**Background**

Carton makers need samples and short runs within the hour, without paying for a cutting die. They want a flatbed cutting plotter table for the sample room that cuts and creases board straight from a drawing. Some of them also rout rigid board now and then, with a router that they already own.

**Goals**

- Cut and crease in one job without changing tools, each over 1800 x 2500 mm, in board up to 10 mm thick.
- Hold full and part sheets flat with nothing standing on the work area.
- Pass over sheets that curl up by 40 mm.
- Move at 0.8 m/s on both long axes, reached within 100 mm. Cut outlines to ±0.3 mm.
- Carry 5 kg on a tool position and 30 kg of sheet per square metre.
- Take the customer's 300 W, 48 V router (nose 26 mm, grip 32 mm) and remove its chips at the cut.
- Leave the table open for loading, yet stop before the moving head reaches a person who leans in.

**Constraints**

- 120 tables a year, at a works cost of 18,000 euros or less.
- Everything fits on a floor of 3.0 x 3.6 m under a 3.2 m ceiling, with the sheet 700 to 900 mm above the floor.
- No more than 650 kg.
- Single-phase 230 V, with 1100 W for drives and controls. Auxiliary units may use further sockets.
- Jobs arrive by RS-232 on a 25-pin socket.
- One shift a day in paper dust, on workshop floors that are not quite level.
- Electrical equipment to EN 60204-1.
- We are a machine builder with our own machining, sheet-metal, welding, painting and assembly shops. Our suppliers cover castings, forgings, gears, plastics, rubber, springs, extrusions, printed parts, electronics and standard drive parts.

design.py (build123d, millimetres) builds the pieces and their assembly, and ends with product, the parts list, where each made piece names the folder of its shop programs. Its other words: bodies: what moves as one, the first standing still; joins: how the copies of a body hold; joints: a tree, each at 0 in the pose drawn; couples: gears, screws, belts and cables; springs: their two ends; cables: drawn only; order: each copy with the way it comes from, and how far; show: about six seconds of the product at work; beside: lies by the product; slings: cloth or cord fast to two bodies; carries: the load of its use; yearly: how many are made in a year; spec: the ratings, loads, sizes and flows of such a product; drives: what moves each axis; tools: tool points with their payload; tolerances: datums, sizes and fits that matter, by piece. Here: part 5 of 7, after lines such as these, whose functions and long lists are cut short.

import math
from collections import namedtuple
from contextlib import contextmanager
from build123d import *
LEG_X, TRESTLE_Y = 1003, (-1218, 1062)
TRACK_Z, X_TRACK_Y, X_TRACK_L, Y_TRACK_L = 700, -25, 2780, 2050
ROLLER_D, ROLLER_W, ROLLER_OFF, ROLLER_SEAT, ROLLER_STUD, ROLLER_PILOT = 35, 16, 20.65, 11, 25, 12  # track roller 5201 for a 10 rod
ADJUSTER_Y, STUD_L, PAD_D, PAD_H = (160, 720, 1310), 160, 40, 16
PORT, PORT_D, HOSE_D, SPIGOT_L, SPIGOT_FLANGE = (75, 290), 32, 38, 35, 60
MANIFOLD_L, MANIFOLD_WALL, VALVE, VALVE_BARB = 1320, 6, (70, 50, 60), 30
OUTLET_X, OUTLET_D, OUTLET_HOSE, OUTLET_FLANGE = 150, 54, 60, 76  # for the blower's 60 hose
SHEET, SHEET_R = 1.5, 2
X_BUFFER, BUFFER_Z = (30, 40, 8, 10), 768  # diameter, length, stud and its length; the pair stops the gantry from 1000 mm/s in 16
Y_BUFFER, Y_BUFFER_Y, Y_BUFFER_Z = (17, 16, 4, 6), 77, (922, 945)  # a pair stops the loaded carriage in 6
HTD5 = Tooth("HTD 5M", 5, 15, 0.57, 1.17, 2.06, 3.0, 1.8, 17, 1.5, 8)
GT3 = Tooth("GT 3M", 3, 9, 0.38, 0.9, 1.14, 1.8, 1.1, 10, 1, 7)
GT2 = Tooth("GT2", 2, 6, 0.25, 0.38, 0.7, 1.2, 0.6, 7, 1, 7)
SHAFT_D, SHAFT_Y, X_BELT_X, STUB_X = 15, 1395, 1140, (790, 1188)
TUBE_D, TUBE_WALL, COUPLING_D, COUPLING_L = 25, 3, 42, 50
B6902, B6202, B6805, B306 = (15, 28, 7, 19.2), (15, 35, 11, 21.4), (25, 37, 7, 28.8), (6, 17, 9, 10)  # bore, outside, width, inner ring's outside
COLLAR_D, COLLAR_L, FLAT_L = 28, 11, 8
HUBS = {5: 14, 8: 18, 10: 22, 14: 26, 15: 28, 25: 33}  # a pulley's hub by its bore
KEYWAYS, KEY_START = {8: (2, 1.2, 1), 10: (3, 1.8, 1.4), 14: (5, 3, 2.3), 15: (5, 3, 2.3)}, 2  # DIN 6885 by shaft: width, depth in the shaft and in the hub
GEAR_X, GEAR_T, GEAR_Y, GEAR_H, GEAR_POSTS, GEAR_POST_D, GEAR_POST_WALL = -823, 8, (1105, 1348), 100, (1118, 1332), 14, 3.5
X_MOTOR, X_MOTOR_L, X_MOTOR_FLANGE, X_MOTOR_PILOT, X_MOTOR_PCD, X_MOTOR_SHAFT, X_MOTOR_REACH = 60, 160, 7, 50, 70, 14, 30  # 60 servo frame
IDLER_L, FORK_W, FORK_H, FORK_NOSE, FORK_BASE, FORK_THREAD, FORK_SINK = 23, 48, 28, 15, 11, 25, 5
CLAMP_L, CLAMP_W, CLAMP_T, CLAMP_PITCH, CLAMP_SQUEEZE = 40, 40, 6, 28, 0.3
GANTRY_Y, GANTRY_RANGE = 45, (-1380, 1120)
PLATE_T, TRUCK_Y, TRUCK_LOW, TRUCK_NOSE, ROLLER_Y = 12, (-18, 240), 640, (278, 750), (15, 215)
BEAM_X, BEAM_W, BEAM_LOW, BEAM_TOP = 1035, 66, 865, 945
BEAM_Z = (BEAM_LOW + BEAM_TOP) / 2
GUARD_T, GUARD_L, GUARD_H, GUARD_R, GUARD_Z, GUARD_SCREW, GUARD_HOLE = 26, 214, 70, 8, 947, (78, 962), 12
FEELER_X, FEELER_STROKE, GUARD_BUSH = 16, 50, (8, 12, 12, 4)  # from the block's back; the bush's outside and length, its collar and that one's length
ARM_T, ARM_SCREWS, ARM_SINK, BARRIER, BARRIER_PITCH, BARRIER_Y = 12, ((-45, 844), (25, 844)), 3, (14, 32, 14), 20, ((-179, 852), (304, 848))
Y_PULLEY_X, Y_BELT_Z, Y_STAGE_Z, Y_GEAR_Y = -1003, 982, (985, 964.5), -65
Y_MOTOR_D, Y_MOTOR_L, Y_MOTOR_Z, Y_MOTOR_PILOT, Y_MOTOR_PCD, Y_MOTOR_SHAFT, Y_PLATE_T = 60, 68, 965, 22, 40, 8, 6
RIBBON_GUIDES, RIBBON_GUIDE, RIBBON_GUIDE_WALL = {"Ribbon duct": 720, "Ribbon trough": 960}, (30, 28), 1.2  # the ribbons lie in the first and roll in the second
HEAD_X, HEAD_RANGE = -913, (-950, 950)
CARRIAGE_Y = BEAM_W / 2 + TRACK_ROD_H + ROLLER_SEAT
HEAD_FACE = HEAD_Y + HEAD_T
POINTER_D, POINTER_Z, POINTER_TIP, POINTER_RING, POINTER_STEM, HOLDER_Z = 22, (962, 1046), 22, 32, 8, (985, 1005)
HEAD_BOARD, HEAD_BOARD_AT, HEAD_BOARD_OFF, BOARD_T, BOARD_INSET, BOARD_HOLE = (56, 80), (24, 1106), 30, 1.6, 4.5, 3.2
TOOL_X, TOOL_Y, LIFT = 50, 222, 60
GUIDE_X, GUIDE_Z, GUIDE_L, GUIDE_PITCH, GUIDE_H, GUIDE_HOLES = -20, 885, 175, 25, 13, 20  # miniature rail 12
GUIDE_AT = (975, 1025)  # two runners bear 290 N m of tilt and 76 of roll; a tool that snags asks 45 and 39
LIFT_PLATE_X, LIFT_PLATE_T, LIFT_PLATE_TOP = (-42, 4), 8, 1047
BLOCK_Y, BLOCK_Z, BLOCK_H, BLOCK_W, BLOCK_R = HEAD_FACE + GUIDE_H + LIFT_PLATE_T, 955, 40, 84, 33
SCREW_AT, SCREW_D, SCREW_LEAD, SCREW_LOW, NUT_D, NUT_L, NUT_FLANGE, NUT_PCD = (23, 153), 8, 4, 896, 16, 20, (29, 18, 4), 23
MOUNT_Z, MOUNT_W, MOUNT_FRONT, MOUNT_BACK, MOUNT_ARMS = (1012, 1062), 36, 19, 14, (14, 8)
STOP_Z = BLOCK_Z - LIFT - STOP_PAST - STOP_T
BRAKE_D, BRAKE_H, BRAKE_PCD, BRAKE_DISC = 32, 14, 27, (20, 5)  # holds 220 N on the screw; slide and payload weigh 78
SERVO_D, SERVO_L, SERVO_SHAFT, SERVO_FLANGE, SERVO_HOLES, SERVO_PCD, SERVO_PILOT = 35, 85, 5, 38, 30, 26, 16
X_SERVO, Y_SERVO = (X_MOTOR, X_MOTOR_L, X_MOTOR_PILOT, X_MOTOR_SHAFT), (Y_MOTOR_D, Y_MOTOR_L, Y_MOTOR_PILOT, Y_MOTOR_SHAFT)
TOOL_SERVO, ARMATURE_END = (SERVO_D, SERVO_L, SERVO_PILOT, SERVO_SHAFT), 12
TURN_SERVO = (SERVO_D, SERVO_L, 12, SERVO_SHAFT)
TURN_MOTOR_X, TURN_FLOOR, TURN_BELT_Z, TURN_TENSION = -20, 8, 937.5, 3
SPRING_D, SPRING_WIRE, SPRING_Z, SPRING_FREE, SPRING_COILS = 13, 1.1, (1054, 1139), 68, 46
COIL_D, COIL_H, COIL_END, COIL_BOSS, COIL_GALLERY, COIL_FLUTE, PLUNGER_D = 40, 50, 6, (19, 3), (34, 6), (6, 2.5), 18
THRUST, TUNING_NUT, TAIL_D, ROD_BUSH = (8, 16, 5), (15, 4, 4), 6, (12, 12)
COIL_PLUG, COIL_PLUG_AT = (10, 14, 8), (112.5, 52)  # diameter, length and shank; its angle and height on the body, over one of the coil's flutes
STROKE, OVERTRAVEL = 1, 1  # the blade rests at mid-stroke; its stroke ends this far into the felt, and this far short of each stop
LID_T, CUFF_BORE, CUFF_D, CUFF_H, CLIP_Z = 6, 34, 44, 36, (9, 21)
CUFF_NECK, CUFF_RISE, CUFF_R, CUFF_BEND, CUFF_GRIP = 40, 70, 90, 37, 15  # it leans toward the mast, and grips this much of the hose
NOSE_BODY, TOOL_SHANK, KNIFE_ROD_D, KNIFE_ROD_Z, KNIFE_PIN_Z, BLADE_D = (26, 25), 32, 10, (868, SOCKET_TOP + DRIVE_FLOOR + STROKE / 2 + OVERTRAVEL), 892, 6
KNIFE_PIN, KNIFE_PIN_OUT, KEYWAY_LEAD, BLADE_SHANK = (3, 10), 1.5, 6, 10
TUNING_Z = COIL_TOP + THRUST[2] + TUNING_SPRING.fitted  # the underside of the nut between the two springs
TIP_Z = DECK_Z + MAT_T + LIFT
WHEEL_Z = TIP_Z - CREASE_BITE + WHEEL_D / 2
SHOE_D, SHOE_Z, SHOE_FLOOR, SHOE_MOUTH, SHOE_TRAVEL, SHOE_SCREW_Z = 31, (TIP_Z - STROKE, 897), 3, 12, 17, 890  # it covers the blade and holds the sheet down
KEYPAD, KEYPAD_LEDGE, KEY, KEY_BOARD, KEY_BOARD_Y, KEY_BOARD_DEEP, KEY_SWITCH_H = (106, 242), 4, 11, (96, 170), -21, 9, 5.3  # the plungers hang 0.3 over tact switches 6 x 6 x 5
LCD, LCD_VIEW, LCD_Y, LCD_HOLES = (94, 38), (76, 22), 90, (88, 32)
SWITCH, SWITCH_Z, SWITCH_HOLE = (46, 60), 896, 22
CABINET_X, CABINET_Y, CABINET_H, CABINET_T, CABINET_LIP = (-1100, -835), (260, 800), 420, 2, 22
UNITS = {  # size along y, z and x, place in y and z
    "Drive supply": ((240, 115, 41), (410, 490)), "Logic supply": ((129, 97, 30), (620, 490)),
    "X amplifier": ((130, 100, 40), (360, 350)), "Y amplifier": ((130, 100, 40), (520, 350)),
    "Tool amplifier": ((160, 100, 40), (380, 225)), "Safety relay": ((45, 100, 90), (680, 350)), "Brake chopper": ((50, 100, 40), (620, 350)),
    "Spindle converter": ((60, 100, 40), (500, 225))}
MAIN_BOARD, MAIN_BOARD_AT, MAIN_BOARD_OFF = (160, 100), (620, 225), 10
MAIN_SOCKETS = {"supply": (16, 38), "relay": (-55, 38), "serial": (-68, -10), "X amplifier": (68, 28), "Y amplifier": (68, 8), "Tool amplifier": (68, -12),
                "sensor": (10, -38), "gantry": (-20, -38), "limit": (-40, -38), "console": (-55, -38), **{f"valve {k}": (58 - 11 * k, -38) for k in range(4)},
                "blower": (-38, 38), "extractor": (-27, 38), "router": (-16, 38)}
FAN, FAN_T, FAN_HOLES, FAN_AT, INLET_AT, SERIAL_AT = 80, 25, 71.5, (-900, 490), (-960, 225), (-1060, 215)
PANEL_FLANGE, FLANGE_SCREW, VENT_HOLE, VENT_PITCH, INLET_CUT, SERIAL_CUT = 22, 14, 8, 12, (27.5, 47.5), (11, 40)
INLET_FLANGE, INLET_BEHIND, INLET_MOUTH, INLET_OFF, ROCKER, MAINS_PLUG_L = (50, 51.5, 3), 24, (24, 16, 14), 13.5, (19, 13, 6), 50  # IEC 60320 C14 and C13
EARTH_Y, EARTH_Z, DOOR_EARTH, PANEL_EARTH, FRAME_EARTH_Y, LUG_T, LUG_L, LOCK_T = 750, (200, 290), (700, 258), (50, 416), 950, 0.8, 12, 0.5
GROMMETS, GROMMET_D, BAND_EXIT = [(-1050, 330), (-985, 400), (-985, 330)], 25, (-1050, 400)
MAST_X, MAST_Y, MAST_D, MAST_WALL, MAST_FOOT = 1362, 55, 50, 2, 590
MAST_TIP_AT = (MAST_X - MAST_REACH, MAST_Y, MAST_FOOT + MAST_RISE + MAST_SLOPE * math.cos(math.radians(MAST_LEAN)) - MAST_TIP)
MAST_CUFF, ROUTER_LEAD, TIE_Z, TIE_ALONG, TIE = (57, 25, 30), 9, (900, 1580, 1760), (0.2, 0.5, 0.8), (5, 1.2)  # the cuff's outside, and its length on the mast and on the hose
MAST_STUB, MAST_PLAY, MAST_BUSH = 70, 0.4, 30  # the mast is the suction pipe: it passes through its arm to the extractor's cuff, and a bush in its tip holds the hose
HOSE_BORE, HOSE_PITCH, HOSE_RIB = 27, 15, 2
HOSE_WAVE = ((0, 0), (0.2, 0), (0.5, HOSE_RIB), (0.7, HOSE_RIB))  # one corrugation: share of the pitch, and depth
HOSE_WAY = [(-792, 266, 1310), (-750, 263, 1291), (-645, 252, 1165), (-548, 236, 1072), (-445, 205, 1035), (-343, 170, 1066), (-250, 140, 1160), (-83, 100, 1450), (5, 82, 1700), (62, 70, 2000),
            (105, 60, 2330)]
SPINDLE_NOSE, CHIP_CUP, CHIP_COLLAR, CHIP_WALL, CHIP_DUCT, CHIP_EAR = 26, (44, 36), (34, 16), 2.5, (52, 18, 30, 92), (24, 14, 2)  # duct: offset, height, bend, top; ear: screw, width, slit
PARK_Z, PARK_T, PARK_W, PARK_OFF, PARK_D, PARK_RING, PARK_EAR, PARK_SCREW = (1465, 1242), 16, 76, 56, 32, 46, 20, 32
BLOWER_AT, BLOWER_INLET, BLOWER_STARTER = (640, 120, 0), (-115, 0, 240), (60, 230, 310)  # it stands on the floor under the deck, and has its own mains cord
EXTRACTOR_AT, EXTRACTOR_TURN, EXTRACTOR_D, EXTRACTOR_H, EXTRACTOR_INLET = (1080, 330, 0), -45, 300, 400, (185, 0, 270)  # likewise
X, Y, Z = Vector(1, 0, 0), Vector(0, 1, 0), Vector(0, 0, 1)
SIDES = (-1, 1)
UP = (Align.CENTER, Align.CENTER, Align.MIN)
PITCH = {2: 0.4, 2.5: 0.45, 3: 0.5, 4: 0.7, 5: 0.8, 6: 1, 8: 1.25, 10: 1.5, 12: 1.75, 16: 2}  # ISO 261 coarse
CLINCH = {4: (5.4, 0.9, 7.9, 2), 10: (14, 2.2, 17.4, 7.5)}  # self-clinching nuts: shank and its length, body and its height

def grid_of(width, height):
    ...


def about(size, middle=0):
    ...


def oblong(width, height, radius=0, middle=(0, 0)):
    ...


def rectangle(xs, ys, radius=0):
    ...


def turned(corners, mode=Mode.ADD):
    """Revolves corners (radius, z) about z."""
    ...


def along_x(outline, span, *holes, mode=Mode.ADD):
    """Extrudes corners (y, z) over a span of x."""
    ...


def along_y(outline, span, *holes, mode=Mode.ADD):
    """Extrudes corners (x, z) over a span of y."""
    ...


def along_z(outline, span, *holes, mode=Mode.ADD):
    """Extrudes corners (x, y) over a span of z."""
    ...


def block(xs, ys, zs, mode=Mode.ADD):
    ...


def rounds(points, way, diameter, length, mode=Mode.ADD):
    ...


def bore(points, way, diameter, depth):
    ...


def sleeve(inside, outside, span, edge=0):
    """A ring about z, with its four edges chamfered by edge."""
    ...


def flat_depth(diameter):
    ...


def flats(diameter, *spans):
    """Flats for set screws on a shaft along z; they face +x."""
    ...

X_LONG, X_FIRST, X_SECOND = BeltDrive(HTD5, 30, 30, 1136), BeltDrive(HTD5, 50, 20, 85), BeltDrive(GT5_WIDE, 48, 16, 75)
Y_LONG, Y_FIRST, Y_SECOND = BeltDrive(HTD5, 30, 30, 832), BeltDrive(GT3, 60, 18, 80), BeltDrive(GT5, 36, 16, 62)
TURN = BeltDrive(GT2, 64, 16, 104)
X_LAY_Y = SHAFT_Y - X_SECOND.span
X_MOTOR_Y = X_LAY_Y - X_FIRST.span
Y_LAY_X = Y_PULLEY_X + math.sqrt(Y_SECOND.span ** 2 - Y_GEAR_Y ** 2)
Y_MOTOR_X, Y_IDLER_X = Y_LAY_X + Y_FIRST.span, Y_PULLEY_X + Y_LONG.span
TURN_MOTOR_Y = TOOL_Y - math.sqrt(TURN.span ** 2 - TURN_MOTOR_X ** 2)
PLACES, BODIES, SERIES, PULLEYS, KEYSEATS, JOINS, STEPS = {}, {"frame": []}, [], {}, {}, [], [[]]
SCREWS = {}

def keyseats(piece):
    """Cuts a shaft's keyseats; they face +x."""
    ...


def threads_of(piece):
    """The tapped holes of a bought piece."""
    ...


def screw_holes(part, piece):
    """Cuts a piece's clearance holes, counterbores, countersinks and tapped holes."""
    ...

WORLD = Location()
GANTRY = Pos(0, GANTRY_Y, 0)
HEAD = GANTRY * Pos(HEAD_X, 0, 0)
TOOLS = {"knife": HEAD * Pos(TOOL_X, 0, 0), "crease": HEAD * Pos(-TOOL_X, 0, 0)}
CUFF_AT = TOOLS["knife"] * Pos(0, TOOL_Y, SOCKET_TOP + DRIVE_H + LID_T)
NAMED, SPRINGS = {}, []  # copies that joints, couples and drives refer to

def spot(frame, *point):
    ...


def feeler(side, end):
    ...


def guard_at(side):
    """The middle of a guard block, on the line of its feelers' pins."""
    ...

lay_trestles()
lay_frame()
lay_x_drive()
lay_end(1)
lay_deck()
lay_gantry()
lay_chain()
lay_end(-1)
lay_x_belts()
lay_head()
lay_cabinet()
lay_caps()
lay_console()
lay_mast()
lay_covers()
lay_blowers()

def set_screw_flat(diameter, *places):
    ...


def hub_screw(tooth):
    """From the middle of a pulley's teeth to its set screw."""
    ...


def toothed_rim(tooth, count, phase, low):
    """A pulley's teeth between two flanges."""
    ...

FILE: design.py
def make_pulley(piece):
    tooth, count, bore_d, keyed, phase = PULLEYS[piece]
    with BuildPart() as part:
        toothed_rim(tooth, count, phase, tooth.hub)
        rounds([(0, 0, 0)], Z, HUBS[bore_d], tooth.hub)
        Hole(bore_d / 2 + 0.01)
        if keyed:
            width, _, depth = KEYWAYS[bore_d]
            block((0, bore_d / 2 + depth), about(width + 0.02), (0, tooth.hub + tooth.face + 2 * tooth.flange), Mode.SUBTRACT)
        screw_holes(part, piece)
    return part.part


def make_idler_pulley():
    with BuildPart() as part:
        toothed_rim(HTD5, X_LONG.counts[1], 0, (IDLER_L - HTD5.face) / 2 - HTD5.flange)
        Hole(7.02)
    return part.part


def make_idler_sleeve():
    shoulder = (IDLER_L - HTD5.face) / 2 - HTD5.flange - 0.1
    with BuildPart() as part:
        turned([(4.1, 0), (9, 0), (9, shoulder), (7, shoulder), (7, IDLER_L - shoulder), (9, IDLER_L - shoulder), (9, IDLER_L), (4.1, IDLER_L)])
    return part.part


def make_belt_clamp():
    root, tip, depth = HTD5.root / 2, HTD5.tip / 2, HTD5.depth
    with BuildPart() as part:
        block(about(CLAMP_L), about(CLAMP_W), (0, CLAMP_T))
        for k in range(-4, 4):
            x = (k + 0.5) * HTD5.pitch
            along_y([(x - root, 0), (x + root, 0), (x + tip, depth), (x - tip, depth)], about(HTD5.width + 1), mode=Mode.SUBTRACT)
        screw_holes(part, "Belt clamp")
    return part.part


def make_shaft_collar():
    r = SHAFT_D / 2 + 0.01
    with BuildPart() as part:
        turned([(r, 0), (B6902[3] / 2 - 0.1, 0), (B6902[3] / 2 - 0.1, 1), (COLLAR_D / 2, 1), (COLLAR_D / 2, COLLAR_L, -0.5), (r, COLLAR_L)])
        screw_holes(part, "Shaft collar")
    return part.part


def make_coupling_half(piece, side):
    low, top = about(COUPLING_L)
    with BuildPart() as part:
        turned([(TUBE_D / 2, low), (COUPLING_D / 2, low, -0.5), (COUPLING_D / 2, top, -0.5), (SHAFT_D / 2, top), (SHAFT_D / 2, 0), (TUBE_D / 2, 0)])
        block((side * 0.5, -side * COUPLING_D), about(2 * COUPLING_D), (low, top), Mode.SUBTRACT)
        screw_holes(part, piece)
    return part.part


def make_lift_rail():
    with BuildPart() as part:
        along_x([(-6, 0), (6, 0), (6, 4), (5, 5), (6, 6), (6, 8), (-6, 8), (-6, 6), (-5, 5), (-6, 4)], about(GUIDE_L))
        screw_holes(part, "Lift rail")
    return part.part


def make_lift_runner():
    side = [(13.5, GUIDE_H), (13.5, 3), (6.03, 3), (6.03, 4), (5.03, 5), (6.03, 6), (6.03, 8.03)]
    with BuildPart() as part:
        along_x(side + [(-y, z) for y, z in side[::-1]], about(45))
        screw_holes(part, "Lift runner")
    return part.part


def make_ball_screw():
    low, end, journal, r = SCREW_LOW - MOUNT_Z[0], STOP_Z - BRAKE_H + 1 - MOUNT_Z[0], B306[0] / 2, SERVO_SHAFT / 2
    with BuildPart() as part:
        turned([(0, end), (r, end, -0.3), (r, low), (SCREW_D / 2, low, -0.5), (SCREW_D / 2, 0), (journal, 0), (journal, 16, -0.3), (r, 16), (r, 28, -0.3), (0, 28)])
        flats(SERVO_SHAFT, (end, end + BRAKE_H - 1))  # drives the brake's disc
    return part.part


def make_lift_brake():
    with BuildPart() as part:
        sleeve(SERVO_SHAFT + 1, BRAKE_D, (0, BRAKE_H), 0.3)
        bore([(0, 0, (BRAKE_H - BRAKE_DISC[1]) / 2 - 0.1)], Z, BRAKE_DISC[0] + 0.4, BRAKE_DISC[1] + 0.2)
        screw_holes(part, "Lift brake")
    return part.part


def make_lift_brake_disc():
    r, span = SERVO_SHAFT / 2 + 0.01, about(BRAKE_DISC[1], BRAKE_H / 2)
    with BuildPart() as part:
        sleeve(2 * r, BRAKE_DISC[0], span)
        block((r - flat_depth(SERVO_SHAFT), r + 1), about(2 * r), span)
    return part.part


def make_ball_nut():
    with BuildPart() as part:
        rounds([(0, 0, 0)], Z, NUT_FLANGE[0], NUT_FLANGE[2])
        block(about(NUT_FLANGE[0]), about(NUT_FLANGE[1]), (0, NUT_FLANGE[2]), Mode.INTERSECT)
        rounds([(0, 0, 0)], -Z, NUT_D - 0.02, NUT_L)
        Hole(SCREW_D / 2 + 0.02)
        screw_holes(part, "Ball nut")
    return part.part


def make_lock_nut():
    r = B306[0] / 2
    with BuildPart() as part:
        turned([(r, 0), (B306[3] / 2 - 0.2, 0), (B306[3] / 2 - 0.2, 0.5), (6, 0.5), (6, 7), (r, 7)])
        for s in SIDES:
            block((s * 5, s * 7), about(12), (4, 7), Mode.SUBTRACT)
    return part.part


def make_bellows_coupling():
    folds = [corner for z in (7, 10, 13) for corner in ((7.5, z), (5.5, z), (5.5, z + 2), (7.5, z + 2))]
    with BuildPart() as part:
        turned([(SERVO_SHAFT / 2, 0), (7.5, 0)] + folds + [(7.5, 22), (SERVO_SHAFT / 2, 22)])
    return part.part


# ---------------------------------------------------------------- bought: motors, electrics and tools
def motor_face(part, piece, size):
    """Pilot, armature room and shaft hole of a motor whose face lies at z = 0."""
    diameter, length, pilot, shaft = size
    rounds([(0, 0, 0)], Z, pilot - 0.03, 2)
    bore([(0, 0, -ARMATURE_END)], -Z, diameter * 0.6, length - 2 * ARMATURE_END)
    bore([(0, 0, 2)], -Z, shaft + 0.06, length - 2)
    screw_holes(part, piece)


def make_rotor(size, reach, flat=None, keyed=None):
    diameter, length, _, shaft = size
    r, core, low = shaft / 2, diameter * 0.3 - 0.5, ARMATURE_END - length + 0.1
    with BuildPart() as part:
        turned([(0, 5 - length), (r, 5 - length), (r, low), (core, low), (core, -ARMATURE_END - 0.1), (r, -ARMATURE_END - 0.1), (r, reach, -0.4), (0, reach)])
        if flat:
            set_screw_flat(shaft, flat)
        if keyed:
            keyseats(keyed)
    return part.part


def make_x_motor():
    with BuildPart() as part:
        along_z(oblong(X_MOTOR, X_MOTOR, 3), (-X_MOTOR_FLANGE, 0))
        along_z(oblong(X_MOTOR, X_MOTOR, -17), (-X_MOTOR_L, -X_MOTOR_FLANGE))
        motor_face(part, "X motor", X_SERVO)
    return part.part


def make_round_motor(piece, size, flange=0):
    with BuildPart() as part:
        rounds([(0, 0, 0)], -Z, size[0], size[1])
        if flange:
            along_z(oblong(flange, flange, 3), (-4, 0))
        motor_face(part, piece, size)
    return part.part


def make_x_motor_rotor():
    return make_rotor(X_SERVO, X_MOTOR_REACH, keyed="X motor rotor")

def make_y_motor_rotor():
    screw = Y_STAGE_Z[0] + hub_screw(GT3) - Y_MOTOR_Z
    return make_rotor(Y_SERVO, screw + GT3.hub / 2, screw)


def make_turn_motor_rotor():
    belt = BLOCK_Z + TURN_FLOOR - TURN_BELT_Z
    return make_rotor(TURN_SERVO, belt + GT2.face / 2 + GT2.flange, belt - hub_screw(GT2))


def make_case(piece, width, height, depth, radius=1):
    """A plain bought unit that stands on z = 0."""
    with BuildPart() as part:
        along_z(oblong(width, height, radius), (0, depth))
        screw_holes(part, piece)
    return part.part


def make_light_barrier():
    with BuildPart() as part:
        along_z(oblong(*BARRIER[:2], 3), (0, BARRIER[2]))
        bore([(-BARRIER[0] / 2, 0, BARRIER[2] / 2)], X, 8, 1)  # lens
        screw_holes(part, "Light barrier")
    return part.part


def make_fan():
    with BuildPart() as part:
        along_z(oblong(FAN, FAN, 4), (0, FAN_T))
        turned(rectangle((16, FAN / 2 - 2), (0, FAN_T)), Mode.SUBTRACT)
        with Locations((0, 0, 0)), PolarLocations(FAN / 2 - 13, 4, 45):
            Box(24, 3, 4, align=UP)
        screw_holes(part, "Fan")
    return part.part


def make_serial_socket():
    with BuildPart() as part:
        along_z(oblong(13, 53, 3), (0, 1))
        along_z(oblong(*[v - 0.4 for v in SERIAL_CUT], 1), (-10, 0))
        along_z(oblong(7, 36, 2), (-5, 1), mode=Mode.SUBTRACT)
        screw_holes(part, "Serial socket")
    return part.part


def make_mains_inlet():
    width, height, face = INLET_FLANGE
    side = [(15.5, -height / 2, 2), (width / 2, -4, 3), (width / 2, 4, 3), (15.5, height / 2, 2)]
    with BuildPart() as part:
        along_z(side + [(-x, -y, r) for x, y, r in side], (0, face))
        along_z(oblong(*[v - 0.4 for v in INLET_CUT], 2), (-INLET_BEHIND, 0))
        along_z(oblong(*INLET_MOUTH[:2], 2, (0, -INLET_OFF)), (-INLET_MOUTH[2], face), mode=Mode.SUBTRACT)
        along_z(oblong(*ROCKER[:2], 0, (0, INLET_OFF)), (face - ROCKER[2], face), mode=Mode.SUBTRACT)
        along_z(oblong(24, 7, 0, (0, 1)), (face - 1, face), oblong(23, 6, 0, (0, 1)), mode=Mode.SUBTRACT)  # the fuse's drawer
        screw_holes(part, "Mains inlet")
    return part.part


def make_mains_rocker():
    half, face = ROCKER[0] / 2 - 0.2, INLET_FLANGE[2]
    with BuildPart() as part:
        along_y([(-half, face - ROCKER[2]), (half, face - ROCKER[2]), (half, face + 3.5), (0, face + 1), (-half, face + 1)], about(ROCKER[1] - 0.4, INLET_OFF))
    return part.part


def make_mains_plug():
    width, height, depth = INLET_MOUTH
    with BuildPart() as part:
        along_z(oblong(width + 0.06, height + 0.06, 2), (-depth, 3))
        along_z(oblong(width + 4, height + 4, 5), (3, 32))
        turned([(0, 32), (7, 32), (5, MAINS_PLUG_L), (0, MAINS_PLUG_L)])
    return part.part


def make_zone_valve():
    with BuildPart() as part:
        along_z(oblong(*VALVE[:2], 4), (0, 6))
        along_z(oblong(VALVE[1] - 4, VALVE[1], 4), (6, VALVE[2]))
        rounds([(0, 0, VALVE[2])], Z, HOSE_D, VALVE_BARB)
        bore([(0, 0, 0)], Z, PORT_D, VALVE[2] + VALVE_BARB)
        screw_holes(part, "Zone valve")
    return part.part


def make_stop_switch():
    with BuildPart() as part:
        along_z(oblong(*SWITCH, 3), (0, 3))
        rounds([(0, 0, 0)], -Z, SWITCH_HOLE, 30)
        bore([(0, 0, 3)], -Z, 10, 12)
        screw_holes(part, "Stop switch")
    return part.part


def make_stop_button():
    with BuildPart() as part:
        along_z(oblong(24, 36, 12), (3, 16))
        fillet(part.faces().sort_by(Axis.Z)[-1].edges(), 3)
        rounds([(0, 0, 3)], -Z, 10, 10)
    return part.part


def make_display():
    with BuildPart() as part:
        block(about(LCD[0]), about(LCD[1]), (0, BOARD_T))
        block(about(LCD_VIEW[0] + 6), about(LCD_VIEW[1] + 4), (BOARD_T, KEY_BOARD_DEEP + BOARD_T - SHEET))
        screw_holes(part, "Display")
    return part.part


def make_blade():
    tip = TIP_Z - STROKE / 2 - KNIFE_ROD_Z[0]
    with BuildPart() as part:
        along_y([(-BLADE_D / 2, 0), (-BLADE_D / 2, tip), (BLADE_D / 2, tip / 4), (BLADE_D / 2, 0)], about(0.64))
        along_z([(BLADE_D / 2, 0), (-BLADE_D / 2, 0.9), (-BLADE_D / 2, -0.9)], (tip, 0), mode=Mode.INTERSECT)  # the bevel of the edge
        rounds([(0, 0, 0)], Z, BLADE_D - 0.02, BLADE_SHANK)
        block((-BLADE_D, flat_depth(BLADE_D) - BLADE_D / 2), about(BLADE_D), (1, BLADE_SHANK), Mode.SUBTRACT)  # the flat for its screw
    return part.part


def make_oscillator_coil():
    r, room, way, shoulder = COIL_D / 2 - 0.025, PLUNGER_D / 2 + 0.2, TAIL_D / 2 + 0.2, COIL_H - COIL_BOSS[1]
    with BuildPart() as part:
        turned([(room, 0), (COIL_GALLERY[0] / 2, 0), (COIL_GALLERY[0] / 2, COIL_GALLERY[1]), (r, COIL_GALLERY[1]), (r, shoulder), (COIL_BOSS[0] / 2, shoulder),
                (COIL_BOSS[0] / 2, COIL_H), (way, COIL_H), (way, COIL_H - COIL_END), (room, COIL_H - COIL_END)])
        with PolarLocations(COIL_D / 2, 8, 22.5):
            Box(2 * COIL_FLUTE[1], COIL_FLUTE[0], COIL_H, align=UP, mode=Mode.SUBTRACT)
    return part.part


def plunger_tail():
    """The shoulder and the end of the thread for the tuning nut."""
    return TUNING_Z - KNIFE_ROD_Z[1], TUNING_Z + TUNING_NUT[1] - KNIFE_ROD_Z[1]


def make_oscillator_plunger():
    height, (shoulder, end), thread = COIL_H - COIL_END - STROKE - 2 * OVERTRAVEL, plunger_tail(), TUNING_NUT[2] / 2
    with BuildPart() as part:
        turned([(0, -10), (3, -10, -0.5), (3, 0), (PLUNGER_D / 2, 0), (PLUNGER_D / 2, height, -1), (TAIL_D / 2, height), (TAIL_D / 2, shoulder), (thread, shoulder), (thread, end, -0.4), (0, end)])
    return part.part


def make_oscillator_plug():
    diameter, height, shank = COIL_PLUG
    with BuildPart() as part:
        turned([(0, -4), (shank / 2 + 0.025, -4, -0.3), (shank / 2 + 0.025, 0), (diameter / 2, 0), (diameter / 2, height, -2), (0, height)])
    return part.part


def cuff_path():
    with BuildLine(Plane.XZ, mode=Mode.PRIVATE) as path:
        rise = Line((0, 0), (0, CUFF_RISE))
        bend = JernArc(rise @ 1, rise % 1, CUFF_R, -CUFF_BEND)
        Line(bend @ 1, bend @ 1 + (bend % 1) * CUFF_GRIP)
    return path.wire()


def make_hose_cuff():
    with BuildPart() as part:
        with BuildSketch():
            Circle(CUFF_NECK / 2)
            Circle(CUFF_BORE / 2 - 0.25, mode=Mode.SUBTRACT)
        sweep(path=cuff_path())
        sleeve(CUFF_NECK - 2, CUFF_D, (0, CUFF_H))
    return part.part


def make_suction_hose():
    """It hangs from the mast's tip to the cuff, corrugated outside and smooth inside; both ends are plain."""
    path = cuff_path().moved(CUFF_AT)
    mouth, way, tip = path @ 1, path % 1, Vector(*MAST_TIP_AT)
    line = Edge.make_spline([mouth, *[Vector(*point) for point in HOSE_WAY], tip], [way, Z], scale=False)
    ribs, crest = round(line.length / HOSE_PITCH), CUFF_BORE / 2
    waves = [(line @ (u := (k + share) / ribs), line % u, crest - depth) for k in range(ribs) for share, depth in HOSE_WAVE]
    first, *last = [(mouth - way * CUFF_GRIP, way, crest), (tip, Z, crest), (tip + Z * MAST_BUSH, Z, crest)]
    inside = [(at, along, HOSE_BORE / 2) for at, along, _ in (first, *waves[::len(HOSE_WAVE)], *last)]
    rings = [Edge.make_circle(radius, Plane(at, x_dir=along.cross(Y), z_dir=along)) for at, along, radius in (first, *waves, *last, *inside[::-1])]
    with BuildPart() as part:
        add(Solid(Shell([Face.make_surface_from_curves(a, b) for a, b in zip(rings, rings[1:] + rings[:1])])))
    return part.part


def make_mast_cuff():
    (outside, on_mast, on_hose), way = MAST_CUFF, MAST_D / 2 - 0.25
    with BuildPart() as part:
        turned([(HOSE_D / 2, -on_hose), (HOSE_D / 2 + 4, -on_hose, -1), (outside / 2, -5), (outside / 2, on_mast, -1), (way, on_mast, -1), (way, 0), (HOSE_D / 2, 0)])
    return part.part


def make_hose_clip(cuff):
    with BuildPart() as part:
        sleeve(cuff - 1, cuff + 0.6, (0, 7))  # it squeezes the cuff by a tenth
        rounds([(-8, cuff / 2 + 3.4, 3.5)], X, 6.6, 16)
    return part.part


def make_pointer():
    with BuildPart() as part:
        turned([(0, POINTER_TIP), (POINTER_D / 2 - 0.02, POINTER_TIP), (POINTER_D / 2 - 0.02, POINTER_Z[1] - POINTER_Z[0], -2), (0, POINTER_Z[1] - POINTER_Z[0])])
    return part.part


def make_pointer_tip():
    with BuildPart() as part:
        turned([(2, 0), (POINTER_D / 2 - 2, 0, -4), (POINTER_D / 2 - 2, POINTER_TIP), (2, POINTER_TIP)])
    return part.part


def make_router_spindle():
    with BuildPart() as part:
        turned([(0, -135), (1.5, -135), (1.5, -111), (7, -111), (7, -96), (SPINDLE_NOSE / 2, -92), (SPINDLE_NOSE / 2, 40), (16, 40), (16, 66, -3), (8, 66), (8, 84, -2), (0, 84)])
    return part.part


def make_spindle_grip():
    with BuildPart() as part:
        turned([(13, -48), (PARK_D / 2 - 0.03, -48, -1), (PARK_D / 2 - 0.03, 0), (19, 0), (19, 40, -1), (13, 40)])
    return part.part


def make_vacuum_blower():
    """Its origin lies under the inlet filter; the two silencers carry the motor and the ring housing."""
    (x, y, top), axis = BLOWER_STARTER, 175
    with BuildPart() as part:
        turned([(0, 15), (75, 15, 12), (75, 290, 12), (0, 290)])
        rounds([BLOWER_INLET], X, OUTLET_HOSE, 60)
        rounds([(0, 0, 290)], Z, 36, 40)  # relief valve
        rounds([(0, 40, 62)], Y, 70, 320)
        rounds([(2 * x, 130, 62)], Y, 70, 230)
        block(about(220, x), (150, 320), (20, 34))
        rounds([(x + u, 235 + v, 0) for u, v in grid_of(180, 130)], Z, 30, 20)
        rounds([(x, 140, axis)], Y, 150, 200)
        along_y(oblong(100, 80, 6, (x, top - 40)), about(110, y))
        rounds([(x, 330, axis)], Y, 286, 90)
    return part.part


def make_dust_extractor():
    r = EXTRACTOR_D / 2
    with BuildPart() as part:
        turned([(0, 0), (r, 0, 8), (r, 40), (r - 10, 40), (r - 4, 310), (r, 310), (r, 345, 10), (r - 50, EXTRACTOR_H, 20), (0, EXTRACTOR_H)])
        rounds([EXTRACTOR_INLET], -X, HOSE_D, 60)
    return part.part


# ---------------------------------------------------------------- materials and bought parts
STEEL, SHEET_STEEL, STAINLESS = "mild steel S235", "steel DC01", "stainless steel 303"
ALU, EXTRUDED, SHEET_ALU = "aluminium 6061-T6", "aluminium 6063-T6", "aluminium 5052-H32"
LIGHT, BLUE, YELLOW, BLACK, GREY = "#dcdad8 paint", "#5b7391 paint", "#f2b705 paint", "#26262a paint", "#a9a9a2 paint"
MADE = {
    (STEEL, LIGHT): ["Leg", "Cross member", "Trestle top", "Foot block", "Cabinet bar", "Deck bearer", "Stud sleeve", "Mast arm", "Mast pad", "Mast", "Cover bead", "Hood peg"],
    (STEEL, BLUE): ["Console arm", "Console column", "Console hanger", "Console boss"],
    (STEEL, "zinc steel"): ["Cover bracket", "Bearing retainer"],
    (STEEL, BLACK): ["Cross tube"],
    (SHEET_STEEL, LIGHT): ["Wall side cover", "Console side cover", "Motor case", "Cabinet shelf"],
    (SHEET_STEEL, BLUE): ["Blue strip"],
    (SHEET_STEEL, GREY): ["X gear guard", "Nip guard"],
    ("galvanised steel DX51D", "zinc steel"): ["Cabinet chassis", "Plain panel", "Connector panel", "Cabinet door"],
    (SHEET_ALU, LIGHT): ["Beam cover"],
    (SHEET_ALU, "#c9ced0 paint"): ["Keypad plate"],
    (SHEET_ALU, "aluminium"): ["Lower skin", "Upper skin", "Wall side floor", "Console side floor"],
    (EXTRUDED, LIGHT): ["Wall side beam", "Console side beam", "End cover", "Beam"],
    (EXTRUDED, "aluminium"): ["Edge tube", "End tube", "Rib tube", "Manifold", "Cover rail", "Cable tray"],
    (ALU, "aluminium"): ["Corner plate", "Deck pad", "Spigot", "Outlet spigot", "Bearing housing", "X gear plate", "Gear post", "Idler fork", "Y lay plate", "Y motor bracket",
                         "Idler slide", "Truck plate", "X belt arm", "Bridge", "Carriage plate", "Head spacer", "Y belt arm", "Head plate", "Lift plate",
                         "Spindle block", "Bearing spacer", "Lift mount", "Tool socket", "Tool holder", "Holder strap", "Cover rib", "Cable arm", "Outboard plate",
                         "Lift stop", "X lay housing"],
    (ALU, LIGHT): ["Upright"],
    (ALU, YELLOW): ["Sensor arm", "Barrier holder", "Guard sleeve"],
    (ALU, BLACK): ["Guard block", "Bearing cap", "Socket knob", "Oscillator body", "Oscillator lid", "Pointer holder"],
    ("steel C45", "blackened steel"): ["Stub shaft", "X lay shaft", "Y drive shaft", "Y lay shaft", "Creasing wheel"],
    ("alloy steel 42CrMo4", "nickel"): ["Guard rod"],
    (STAINLESS, "stainless steel"): ["Quill", "Creasing fork", "Tuning nut"],
    ("aluminium 7075-T6", "grey anodised aluminium"): ["Knife rod"],
    ("phosphor bronze", "bronze"): ["Knife nose"],
    ("spring steel", "spring steel"): ["Lift spring", "Guard spring", "Tuning spring", "Shoe spring"],
    ("acetal (POM)", "white plastic"): ["Glide shoe"],
    ("ABS", "#5b7391 plastic"): ["Corner cap"],
    ("PA12", LIGHT): ["Beam end cap"],
    ("ABS", "#dcdad8 plastic"): ["Head cover"],
    ("PA12", BLUE): ["Console housing"],
    ("PA12", "grey plastic"): ["Chip hood"],
    ("silicone", "#8e9ba6 plastic"): ["Key mat"],
    ("felt", "#b9bba8 felt"): ["Felt"],
    ("FR4", "green"): ["Head board", "Controller board", "Keypad board", "Gantry board"],
}
STANDARD = {**{f"Nut M{d}": f"ISO4032 M{d}" for d in (3, 4, 5, 6, 8, 12, 16)}, "Lock nut M10": "ISO7040 M10", "Washer M8": "ISO7089 M8", "Deck stud": f"ROD M12x{STUD_L}",
            "Insert M6": "INSERT M6x10", "Clinch nut M4": "CLINCH M4", "Clinch standoff": "STANDOFF M3x12", "Earth stud": "STUD M4x8",
            "Locating pin": "ISO2338 8x50", "Guard pin": "ISO2338 6x120", "Knife pin": "ISO2338 3x10", "Tool pin": "ISO2338 3x6", "Wheel pin": "ISO2338 4x20",
            **{f"Bearing {size} {ring} ring": f"BEARING {size}" for size in (6902, 6202, 6805) for ring in ("outer", "inner")},
            **{name: screw for name, (screw, _, _) in SCREWS.items()}}
BRIGHT = ["Button screw M10x16", "Button screw M10x20", "Button screw M6x35", "Countersunk screw M6x25"]  # plated screws, whose heads are in view
BOUGHT = [  # as sold, material, finish, then grams by piece
    ("levelling foot M16 x 80, base 80, 15 kN", "steel", "blackened steel", {"Levelling foot": 480}),
    ("roller guideway 52, two hardened 10 rods on a carrier, 2780 long", "aluminium", "aluminium", {"X track": 9300}),
    ("roller guideway 52, two hardened 10 rods on a carrier, 2050 long", "aluminium", "aluminium", {"Y track": 6900}),
    ("profiled track roller 5201-10 on a centric M10 stud, 8 kN", "bearing steel", "ground steel", {"Track roller": 115}),
    ("profiled track roller 5201-10 on an eccentric M10 stud, 8 kN", "bearing steel", "ground steel", {"Eccentric roller": 120}),
    ("plain track roller 5201 on a centric M10 stud, 8 kN", "bearing steel", "ground steel", {"Plain roller": 105}),
    ("plain track roller 5201 on an eccentric M10 stud, 8 kN", "bearing steel", "ground steel", {"Plain eccentric roller": 110}),
    ("self-aligning flange bearing UFL002, bore 15, 5.6 kN", "zinc", "zinc steel", {"Flange bearing": 75, "Flange bearing ring": 35}),
    ("shim washers 10.5 x 24, packed to 2", "steel", "zinc steel", {"Foot shim": 5.7}),
    ("serrated lock washer DIN 6798 A 4.3", "spring steel", "zinc steel", {"Serrated washer": 0.1}),
    ("flat inductive proximity sensor 24 V 10 mA, 3 mm range", "plastic", "black plastic", {"Reference sensor": 6}),
    ("single-beam safety light barrier, type 4, 24 V 20 mA, two self-testing outputs, 5 ms", "plastic", "black plastic", {"Light barrier": 14}),
    ("subminiature switch with a roller lever and two make contacts, 24 V 1 A", "plastic", "black plastic", {"Feeler switch": 2.5}),
    ("flanged sintered bronze bush 6 x 8 x 12", "sintered bronze", "bronze", {"Guard bush": 4}),
    ("shaft collar DIN 705 A 6", "steel", "zinc steel", {"Guard collar": 5}),
    ("shaft collar 15 with a bearing shoulder", "steel", "blackened steel", {"Shaft collar": 35}),
    ("two-piece rigid clamp coupling 15 to 25", "steel", "blackened steel", {"Coupling half": 190, "Tapped coupling half": 200}),
    *[(f"round-ended key {width} x {width} x {length}, DIN 6885 A", "steel C45", "bright steel", {f"Key {width}x{length}": grams})
      for width, length, grams in ((5, 25, 4.7), (5, 16, 2.9), (3, 16, 1.1))],
    ("sintered bronze bush 4 x 8 x 4", "sintered bronze", "bronze", {"Wheel bush": 1}),
    ("plastic plain bush 10 x 12 x 12", "acetal (POM)", "grey plastic", {"Rod bush": 0.6}),
    ("thrust ball bearing F8-16M, 8 x 16 x 5", "bearing steel", "ground steel", {"Thrust bearing": 4}),
    ("self-clinching nut M10, for a hole of 14", "steel", "zinc steel", {"Clinch nut M10": 10}),
    ("flat cable clamp with a rubber pad, 41 x 3", "plastic", "black plastic", {"Cable clamp": 5}),
    ("flat cable clamp with a rubber pad, 25 x 3", "plastic", "black plastic", {"Ribbon clamp": 3}),
    *[(f"self-adhesive cable channel 30 x 28, open, {length} long", "PVC", "grey plastic", {name: round(0.14 * length)}) for name, length in RIBBON_GUIDES.items()],
    ("link-free elastomer energy chain 40 x 10 inside, R18, 2.6 m, with two end brackets", "TPU", "black plastic", {"Energy chain": 580}),
    ("cable tie 5 x 250", "PA6", "black plastic", {"Cable tie": 1.4}),
    ("crimp ring terminal M4, 1.5 to 2.5 mm2", "copper", "tin", {"Ring terminal": 0.8}),
    ("shaft circlip DIN 471 15 x 1", "spring steel", "blackened steel", {"Circlip 15": 0.7}),
    ("shaft circlip DIN 471 25 x 1.2", "spring steel", "blackened steel", {"Circlip 25": 1.9}),
    ("servo motor 60 frame, 48 V 400 W, 1.27 N m, 3000 rpm, with encoder and 24 V power-off brake", "aluminium", BLACK, {"X motor": 1500, "X motor rotor": 450}),
    ("flat servo motor 60, 48 V 200 W, 0.54 N m, 3000 rpm, with encoder and 24 V power-off brake", "aluminium", BLACK, {"Y motor": 420, "Y motor rotor": 140}),
    ("flanged DC servo motor 35, 48 V 90 W, 0.1 N m, with line-driver encoder", "steel", BLACK, {"Lift motor": 270, "Lift motor rotor": 90}),
    ("DC servo motor 35, 48 V 90 W, 0.1 N m, with line-driver encoder", "steel", BLACK, {"Turn motor": 250, "Turn motor rotor": 90}),
    ("spring-applied power-off brake 32, bore 5 with a flat, 0.14 N m, 24 V 3 W", "steel", "blackened steel", {"Lift brake": 62, "Lift brake disc": 8}),
    ("moving-magnet linear actuator 40, fluted, with position and heat sensors, 48 V 60 W, 40 N", "steel", "grey steel", {"Oscillator coil": 300, "Oscillator plunger": 90}),
    ("keyed round plug and socket, 8 pins, 48 V 4 A", "plastic", "black plastic", {"Oscillator plug": 5}),
    ("toothed idler HTD 5M, 30 teeth, on ball bearings", "aluminium", "aluminium", {"Idler pulley": 90, "Idler sleeve": 20}),
    ("belt clamp plate HTD 5M, 15 wide", "aluminium", "aluminium", {"Belt clamp": 35}),
    ("miniature profile rail 12, 175 long", "bearing steel", "ground steel", {"Lift rail": 114}),
    ("long carriage for a miniature profile rail 12, 3.7 kN", "bearing steel", "ground steel", {"Lift runner": 54}),
    ("ball screw and nut 8 x 4, thread 118 long, 1.6 kN", "bearing steel", "bright steel", {"Ball screw": 54, "Ball nut": 35}),
    ("double-row angular contact ball bearing 6 x 17 x 9", "bearing steel", "ground steel", {"Screw bearing outer ring": 7, "Screw bearing inner ring": 3}),
    ("bearing lock nut M6 x 0.75", "steel", "blackened steel", {"Lock nut": 4}),
    ("bellows clamp coupling 5 to 5, 0.5 N m", "stainless steel", "stainless steel", {"Bellows coupling": 12}),
    ("spring anchor eye M3", "steel", "zinc steel", {"Spring eye": 2}),
    ("spring anchor post M3 x 25", "steel", "zinc steel", {"Spring post": 4}),
    ("rubber buffer 30 x 40, M8 stud, 15 J", "rubber", "black rubber", {"X buffer": 50}),
    ("elastomer damper 17 x 16, M4 stud, 9 J", "rubber", "black rubber", {"Y buffer": 5}),
    ("press-on ball knob 18, bore 6", "plastic", "black plastic", {"Guard ball": 4}),
    ("tube plug 80 x 80 for a wall of 6", "plastic", "black plastic", {"Manifold plug": 38}),
    ("tube plug 80 x 80 for a wall of 2", "plastic", "black plastic", {"Bearer plug": 36}),
    ("tube plug 80 x 40", "plastic", "black plastic", {"Arm plug": 18}),
    ("tube plug 120 x 40 with two cable holes", "plastic", "black plastic", {"Console plug": 27}),
    ("vacuum solenoid valve DN 32, 24 V 5 W", "plastic", "black plastic", {"Zone valve": 320}),
    ("hexagon standoff M3 x 10, male and female", "brass", "brass", {"Standoff M3x10": 2}),
    ("hexagon standoff M3 x 30, male and female", "brass", "brass", {"Standoff M3x30": 6}),
    ("hexagon standoff M4 x 65, male and female", "steel", "zinc steel", {"Standoff M4x65": 21}),
    ("hexagon standoff M6 x 90, male and female", "steel", "zinc steel", {"Standoff M6x90": 60}),
    ("oscillating blade, 6 round shank, hardened", "tool steel", "ground steel", {"Blade": 2.3}),
    ("bent rubber hose cuff 34", "rubber", "black rubber", {"Hose cuff": 75}),
    ("corrugated antistatic suction hose 27 x 34, 2.4 m", "TPU", "#b89b6c plastic", {"Suction hose": 560}),
    ("rubber reducing bush 46 to 34", "rubber", "black rubber", {"Mast bush": 28}),
    ("worm-drive hose clip 32 to 50", "stainless steel", "stainless steel", {"Hose clip": 12}),
    ("rubber hose cuff 50 to 38", "rubber", "black rubber", {"Mast cuff": 58}),
    ("worm-drive hose clip 40 to 60", "stainless steel", "stainless steel", {"Mast clip": 14}),
    ("laser pointer module 22 with focusing cap, 5 V 1 mW", "aluminium", BLACK, {"Pointer": 50}),
    ("laser pointer module 22 with focusing cap, 5 V 1 mW", "aluminium", "#1878c8 paint", {"Pointer tip": 12}),
    ("rectangular connector, 10 pins for 48 V 10 A and 32 signal pins", "plastic", "black plastic", {"Head plug": 45}),
    ("enclosed power supply 230 V to 48 V 1000 W", "aluminium", "aluminium", {"Drive supply": 1740}),
    ("enclosed power supply 230 V to 24 V 108 W", "aluminium", "aluminium", {"Logic supply": 400}),
    ("servo amplifier 48 V 10 A, 30 A peak, with a 24 V logic input, quick stop, safe torque off and a brake output", "aluminium", BLACK, {"X amplifier": 450, "Y amplifier": 450}),
    ("five-axis servo amplifier 48 V 3 A, 8 A peak, with a 24 V logic input, quick stop, safe torque off and brake outputs", "aluminium", BLACK, {"Tool amplifier": 600}),
    ("brake chopper 56 V with a 2.2 ohm 100 W resistor", "aluminium", "aluminium", {"Brake chopper": 330}),
    ("safety relay 24 V, four two-channel inputs, instant and delayed outputs, 230 V 10 A contacts", "plastic", "#f2b705 plastic", {"Safety relay": 320}),
    ("spindle converter 48 V 400 W, with a 24 V start input and safe torque off", "aluminium", BLACK, {"Spindle converter": 260}),
    ("side-channel vacuum blower 230 V 850 W, 145 m3/h, 160 mbar, with inlet filter, relief valve, mains cord and a motor starter with a 24 V input", "aluminium", "#5b7391 paint", {"Vacuum blower": 16000}),
    ("class M dust extractor 230 V 1000 W, 15 l, 200 m3/h, with mains cord and a 24 V start input", "plastic", "grey plastic", {"Dust extractor": 7500}),
    ("fan 80 x 25, 24 V 2 W", "plastic", "black plastic", {"Fan": 80}),
    ("mains inlet IEC C14 with a two-pole switch and a 10 A fuse, 250 V", "plastic", "black plastic", {"Mains inlet": 28}),
    ("mains inlet IEC C14 with a two-pole switch and a 10 A fuse, 250 V", "plastic", "red plastic", {"Mains rocker": 1.5}),
    ("moulded IEC C13 plug with strain relief, 250 V 10 A", "plastic", "black plastic", {"Mains plug": 25}),
    ("D-sub socket, 25 pins", "steel", "zinc steel", {"Serial socket": 12}),
    ("rubber grommet 25 x 19", "rubber", "black rubber", {"Grommet": 3}),
    ("oval rubber grommet 54 x 14", "rubber", "black rubber", {"Slot grommet": 4}),
    ("stop switch 22, two break contacts, 24 V 4 A", "plastic", "white plastic", {"Stop switch": 55}),
    ("stop switch 22, two break contacts, 24 V 4 A", "plastic", "black plastic", {"Stop button": 12}),
    ("LCD module 2 x 20 characters, 5 V 3 mA", "glass", "#8f9462 plastic", {"Display": 36}),
    ("router spindle 26, 300 W", "stainless steel", "stainless steel", {"Router spindle": 620}),
    ("router spindle 26, 300 W", "plastic", "black plastic", {"Spindle grip": 45}),
]
BELTS = {"X belt": X_LONG, "X first belt": X_FIRST, "X second belt": X_SECOND, "Y belt": Y_LONG, "Y first belt": Y_FIRST, "Y second belt": Y_SECOND, "Turn belt": TURN}
THREADED = [  # piece, male or female, diameter, pitch, from z, to z
    *[(roller, True, 10, 1.5, ROLLER_STUD, PLATE_T - 1) for roller in ("Track roller", "Eccentric roller", "Plain roller", "Plain eccentric roller")],
    *[(piece, True, d, PITCH[d], 0, -length) for piece, d, length in (
        ("X buffer", *X_BUFFER[2:]), ("Y buffer", *Y_BUFFER[2:]), ("Spring eye", 3, 6), ("Spring post", 3, 6), ("Oscillator plunger", 6, 10),
        ("Standoff M3x10", 3, 6), ("Standoff M3x30", 3, 6), ("Standoff M4x65", 4, 6), ("Standoff M6x90", 6, 9))],
    ("Levelling foot", True, 16, 2, 115, 35), ("Clinch nut M10", False, 10, 1.5, CLINCH[10][3], -CLINCH[10][1]),
    ("Oscillator plunger", True, TUNING_NUT[2], PITCH[TUNING_NUT[2]], *plunger_tail()[::-1]), ("Ball screw", True, 6, 0.75, 16, B306[2] - 1), ("Lock nut", False, 6, 0.75, 0, 7)]


def list_pieces():
    pieces = {name: {"folder": name.lower().replace(" ", "_"), "material": material, "finish": finish} for (material, finish), names in MADE.items() for name in names}
    pieces.update({name: {"bought": sold, **({"finish": "zinc steel"} if name in BRIGHT else {})} for name, sold in STANDARD.items()})
    units = list(BOUGHT)
    for name, (tooth, count, bore_d, keyed, _) in PULLEYS.items():
        grams = round(2.7e-3 * (count * tooth.pitch) ** 2 / (4 * math.pi) * (tooth.face + tooth.hub / 2))
        units.append((f"flanged toothed pulley {tooth.name}, {count} teeth, bore {bore_d}{' with keyway' * keyed}, hub {HUBS[bore_d]}", "aluminium", "aluminium", {name: grams}))
    for name, drive in BELTS.items():
        tooth, length = drive.tooth, drive.teeth * drive.tooth.pitch
        cords, material, weight = (", polyurethane with steel cords", "TPU", 8e-4) if drive in (X_LONG, Y_LONG) else ("", "rubber", 7e-4)
        units.append((f"timing belt {tooth.name}, {tooth.width} wide, {length} long{cords}", material, "black rubber", {name: round(weight * length * tooth.width * tooth.pitch, 1)}))
    for sold, material, finish, parts in units:
        for name, grams in parts.items():
            threads = threads_of(name) + [{"male": male, "d": d, "pitch": pitch, "from": [0, 0, start], "to": [0, 0, end]} for piece, male, d, pitch, start, end in THREADED if piece == name]
            pieces[name] = {"bought": sold, "material": material, "finish": finish, "grams": grams, **({"threads": threads} if threads else {})}
    for name in ("Circlip 15", "Circlip 25", "Cable tie"):
        pieces[name]["flexible"] = True
    return pieces


# ---------------------------------------------------------------- axes
def joint(name, kind, on, at, axis, **more):
    return {"name": name, "type": kind, "on": on, "moves": name, "at": at, "axis": list(axis), **more}


def belt_couple(follows, drive, wheels, belt, ratio):
    return {"follows": follows, "drive": drive, "between": wheels, "belt": belt, "ratio": ratio}


def step_up(drive):
    return drive.counts[0] / drive.counts[1]


BELT_RATIO = -360 / (X_LONG.counts[0] * HTD5.pitch)  # degrees of a drive pulley to the millimetre
JOINTS = [
    joint("gantry", "slide", "frame", spot(GANTRY, 0, 0, TRACK_Z), Y, range=[y - GANTRY_Y for y in GANTRY_RANGE]),
    joint("x shaft", "hinge", "frame", [0, SHAFT_Y, TRACK_Z], X),
    joint("x lay shaft", "hinge", "frame", [GEAR_X, X_LAY_Y, TRACK_Z], X),
    joint("x rotor", "hinge", "frame", [GEAR_X, X_MOTOR_Y, TRACK_Z], X),
    joint("x idler console side", "hinge", "frame", [-X_BELT_X, SHAFT_Y - X_LONG.span, TRACK_Z], X),
    joint("x idler wall side", "hinge", "frame", [X_BELT_X, SHAFT_Y - X_LONG.span, TRACK_Z], X),
    joint("carriage", "slide", "gantry", spot(HEAD, 0, CARRIAGE_Y - ROLLER_SEAT, BEAM_Z), X, range=[x - HEAD_X for x in HEAD_RANGE]),
    joint("y shaft", "hinge", "gantry", spot(GANTRY, Y_PULLEY_X, 0, BEAM_TOP), Z),
    joint("y lay shaft", "hinge", "gantry", spot(GANTRY, Y_LAY_X, Y_GEAR_Y, BEAM_TOP), Z),
    joint("y rotor", "hinge", "gantry", spot(GANTRY, Y_MOTOR_X, Y_GEAR_Y, BEAM_TOP), Z),
    joint("y idler", "hinge", "gantry", spot(GANTRY, Y_IDLER_X, 0, Y_BELT_Z), Z)]
COUPLES = [
    belt_couple("x shaft", "gantry", [NAMED["x pulley", -1], "Belt clamp-2"], NAMED["x belt", -1], BELT_RATIO),
    belt_couple("x shaft", "gantry", [NAMED["x pulley", 1], "Belt clamp-3"], NAMED["x belt", 1], BELT_RATIO),
    belt_couple("x lay shaft", "x shaft", ["X lay pinion-1", "X shaft wheel-1"], "X second belt-1", step_up(X_SECOND)),
    belt_couple("x rotor", "x lay shaft", ["X motor pulley-1", "X lay wheel-1"], "X first belt-1", step_up(X_FIRST)),
    belt_couple("x idler console side", "x shaft", [NAMED["x idler", -1], NAMED["x pulley", -1]], NAMED["x belt", -1], step_up(X_LONG)),
    belt_couple("x idler wall side", "x shaft", [NAMED["x idler", 1], NAMED["x pulley", 1]], NAMED["x belt", 1], step_up(X_LONG)),
    belt_couple("y shaft", "carriage", [NAMED["y pulley"], "Belt clamp-1"], "Y belt-1", BELT_RATIO),
    belt_couple("y lay shaft", "y shaft", ["Y lay pinion-1", "Y shaft wheel-1"], "Y second belt-1", step_up(Y_SECOND)),
    belt_couple("y rotor", "y lay shaft", ["Y motor pulley-1", "Y lay wheel-1"], "Y first belt-1", step_up(Y_FIRST)),
    belt_couple("y idler", "y shaft", [NAMED["y idler"], NAMED["y pulley"]], "Y belt-1", step_up(Y_LONG))]
DRIVES = [{"joint": "gantry", "by": ["X motor-1", "X motor rotor-1"], "rated": 380, "peak": 900, "speed": 1000, "brake": True},
          {"joint": "carriage", "by": ["Y motor-1", "Y motor rotor-1"], "rated": 155, "peak": 400, "speed": 1000, "brake": True},
          # It runs at its springs' resonance, so the coil's force is left for the cut: 25 N takes 23 W, which the cooling air carries off.
          {"joint": "blade", "by": ["Oscillator coil-1", "Oscillator plunger-1"], "rated": 40, "peak": 120, "speed": 440, "with": "knife quill"}]
for number, (tool, frame) in enumerate(TOOLS.items(), 1):
    JOINTS += [joint(tool + " lift", "slide", "carriage", spot(frame, GUIDE_X, HEAD_FACE + 5, sum(GUIDE_AT) / 2), Z, range=[-LIFT, 0]),
               joint(tool + " screw", "hinge", "carriage", spot(frame, *SCREW_AT, MOUNT_Z[0]), Z),
               joint(tool + " quill", "hinge", tool + " lift", spot(frame, 0, TOOL_Y, BLOCK_Z), Z),
               joint(tool + " turn rotor", "hinge", tool + " lift", spot(frame, TURN_MOTOR_X, TURN_MOTOR_Y, BLOCK_Z), Z)]
    COUPLES += [{"follows": tool + " screw", "drive": tool + " lift", "ratio": -360 / SCREW_LEAD, "between": [f"Ball screw-{number}", f"Ball nut-{number}"], "unit": True},
                belt_couple(tool + " turn rotor", tool + " quill", [f"Turn pinion-{number}", f"Turn wheel-{number}"], f"Turn belt-{number}", step_up(TURN))]
    DRIVES += [{"joint": tool + " lift", "by": [f"Lift motor-{number}", f"Lift motor rotor-{number}"], "rated": 140, "peak": 350, "speed": 200, "brake": True},
               {"joint": tool + " quill", "by": [f"Turn motor-{number}", f"Turn motor rotor-{number}"], "rated": 0.38, "peak": 1, "speed": 3600}]
    SPRINGS.append({"copy": f"Lift spring-{number}", **{end: [body, spot(frame, GUIDE_X, BLOCK_Y - LIFT_PLATE_T / 2, z)]
                                                         for end, body, z in zip(("from", "to"), (tool + " lift", "carriage"), SPRING_Z)}})
JOINTS += [joint("blade", "slide", "knife quill", spot(TOOLS["knife"], 0, TOOL_Y, KNIFE_PIN_Z), Z, range=list(about(STROKE + 2 * OVERTRAVEL))),
           joint("shoe", "slide", "knife quill", spot(TOOLS["knife"], 0, TOOL_Y, SHOE_SCREW_Z), Z, range=[0, SHOE_TRAVEL]),
           joint("wheel", "hinge", "crease quill", spot(TOOLS["crease"], 0, TOOL_Y, WHEEL_Z), X)]
JOINTS += [joint(feeler(s, t), "slide", "gantry", spot(guard_at(s), 0, t * GUARD_L / 2, 0), Y * (-s * t), range=[0, FEELER_STROKE]) for s in SIDES for t in SIDES]


# ---------------------------------------------------------------- cables and hoses
def on(body, frame, *points):
    return [(body, (frame * Pos(*point)).position) for point in points]


def laid(d, stations, finish="black rubber"):
    """A cable that is laid in straight runs, with bends of a little over three diameters' radius."""
    points = [point for _, point in stations]
    ways = [(b - a).normalized() for a, b in zip(points, points[1:])]
    through = [(*stations[0], ways[0])]
    for (body, point), before, after in zip(stations[1:], ways, ways[1:]):
        reach = 3.3 * d * math.tan(math.radians(before.get_angle(after)) / 2)
        through += [(body, point - before * reach, before), (body, point + after * reach, after)] if reach > 0.5 else [(body, point, after)]
    return cable(d, finish, through + [(*stations[-1], ways[-1])])


def twin(d, stations, way):
    """Two leads side by side."""
    return [laid(d, [(body, point + way * (s * 0.6 * d)) for body, point in stations]) for s in SIDES]

def hung(d, stations, start, end, finish="black rubber"):
    """A cable that hangs in a free curve."""
    points = [point for _, point in stations]
    ways = [((b - a).normalized() + (c - b).normalized()).normalized() for a, b, c in zip(points, points[1:], points[2:])]
    return cable(d, finish, [(*station, way) for station, way in zip(stations, [start.normalized(), *ways, end.normalized()])])


def cable(d, finish, through):
    return {"d": d, "finish": finish, "through": [[body, [round(v, 1) for v in point], [round(v, 3) for v in way]] for body, point, way in through]}


def unbroken(first, *more):
    """One cable out of stretches that follow each other."""
    return {**first, "through": first["through"] + [station for stretch in more for station in stretch["through"][1:]]}


def fixed(*points):
    return on("frame", WORLD, *points)


def terminal(unit, dy=0, dz=0):
    """A point on the front of a unit in the cabinet."""
    (_, _, depth), (y, z) = UNITS[unit]
    return CABINET_X[1] - CABINET_T - depth, y + dy, z + dz


def socket(name):
    """A socket on the controller board."""
    return CABINET_X[1] - CABINET_T - MAIN_BOARD_OFF - BOARD_T, MAIN_BOARD_AT[0] - MAIN_SOCKETS[name][0], MAIN_BOARD_AT[1] + MAIN_SOCKETS[name][1]


def link(d, first, second, x):
    """A lead between two terminals, through the plane x of the cabinet."""
    return laid(d, fixed(first, (x, *first[1:]), (x, *second[1:]), second))


def outward(start, grommet, dx=0, dz=0):
    """From a terminal to just outside a grommet."""
    x, z = GROMMETS[grommet][0] + dx, GROMMETS[grommet][1] + dz
    return fixed(start, (x, *start[1:]), (x, CABINET_Y[1] - 60, z), (x, CABINET_Y[1] + 60, z))


def earth_wiring():
    """From the inlet to the chassis, and on to the door, the end panels and the frame."""
    inlet, door, frame, *panels, on_door, on_frame = [spot(at, LUG_L, 0, 2) for at in PLACES["Ring terminal"]]
    (x, z), y, level, exit_x = INLET_AT, EARTH_Y, DOOR_EARTH[1], GROMMETS[2][0] + 7
    runs = [[inlet, (inlet[0], y, z + 15), (x + 8, y, z + 15), (x + 8, CABINET_Y[1] - INLET_BEHIND, z + 15)],
            [door, (door[0], y, level), (-1000, y, level), (-1000, y, 170), (-1070, y, 170), (-1070, y, level), (on_door[0], y, level), on_door],
            [frame, (frame[0], y, GROMMETS[2][1]), (exit_x, y, GROMMETS[2][1]), (exit_x, 915, GROMMETS[2][1]), (-LEG_X, 915, 300), (-LEG_X, 915, on_frame[2]), on_frame]]
    runs += [[start, (end[0] + 10, *start[1:]), (end[0] + 10, *end[1:]), end] for start, end in zip(panels[:2], panels[2:])]
    return [laid(2.4, fixed(*run), "#7fb51c plastic") for run in runs]


def cabinet_wiring():
    inlet, face = (INLET_AT[0], CABINET_Y[1] - INLET_BEHIND, INLET_AT[1]), CABINET_Y[1]
    relay, logic, cord = "Safety relay", "Logic supply", INLET_AT[1] - INLET_OFF
    leads = [laid(6, fixed(inlet, (INLET_AT[0], face - 55, INLET_AT[1]), (INLET_AT[0], face - 55, 315), (INLET_AT[0], 680, 315), terminal(relay, 0, -35))),
             laid(4, fixed(inlet, (INLET_AT[0], face - 40, INLET_AT[1]), (-905, face - 70, 260), (-905, face - 70, 460), (-905, 670, 460), terminal(logic, 50, -30))),
             link(6, terminal(relay, 0, 35), terminal("Drive supply", 90, -30), -955),
             link(5, terminal("Drive supply", 110, -45), terminal("Brake chopper", 0, 35), -935),
             link(3, terminal(logic, 20, -30), terminal(relay, -12, 20), -942),
             link(3, terminal(logic, -10, -30), socket("supply"), -900),
             link(3, terminal(relay, -12, -20), socket("relay"), -942),
             link(5, terminal("Drive supply", 75, -45), terminal("Spindle converter", -15, 35), -925),
             link(3, terminal(relay, 0, -24), terminal("Spindle converter", 15, 12), -957),
             link(3, socket("router"), terminal("Spindle converter", 15, 35), -891),
             *twin(2, fixed(terminal(logic, 50, 30), (-900, 670, 520), (-900, face - CABINET_T - FAN_T, 527)), Z),
             laid(4, fixed((SERIAL_AT[0], face - 10, SERIAL_AT[1]), (SERIAL_AT[0], *socket("serial")[1:]), socket("serial"))),
             laid(7, fixed((INLET_AT[0], face + MAINS_PLUG_L, cord), (INLET_AT[0], face + 130, cord), (-1150, face + 170, 150), (-1180, face + 170, 3.5), (-1190, face + 420, 3.5)))]
    for k, unit in enumerate(("X amplifier", "Y amplifier", "Tool amplifier")):
        leads += [link(5, terminal("Drive supply", (-60, 60, 35)[k], -30), terminal(unit, (-20, -60, 55)[k], 35), -915),
                  link(3, terminal(logic, (-40, -20, -30)[k], -30), terminal(unit, 30, 35), -908),
                  link(3, socket(unit), terminal(unit, 45, -35), -895 - 4 * k),
                  link(3, terminal(relay, 0, 12 - 12 * k), terminal(unit, 50, 12), -945 - 4 * k)]
    return leads
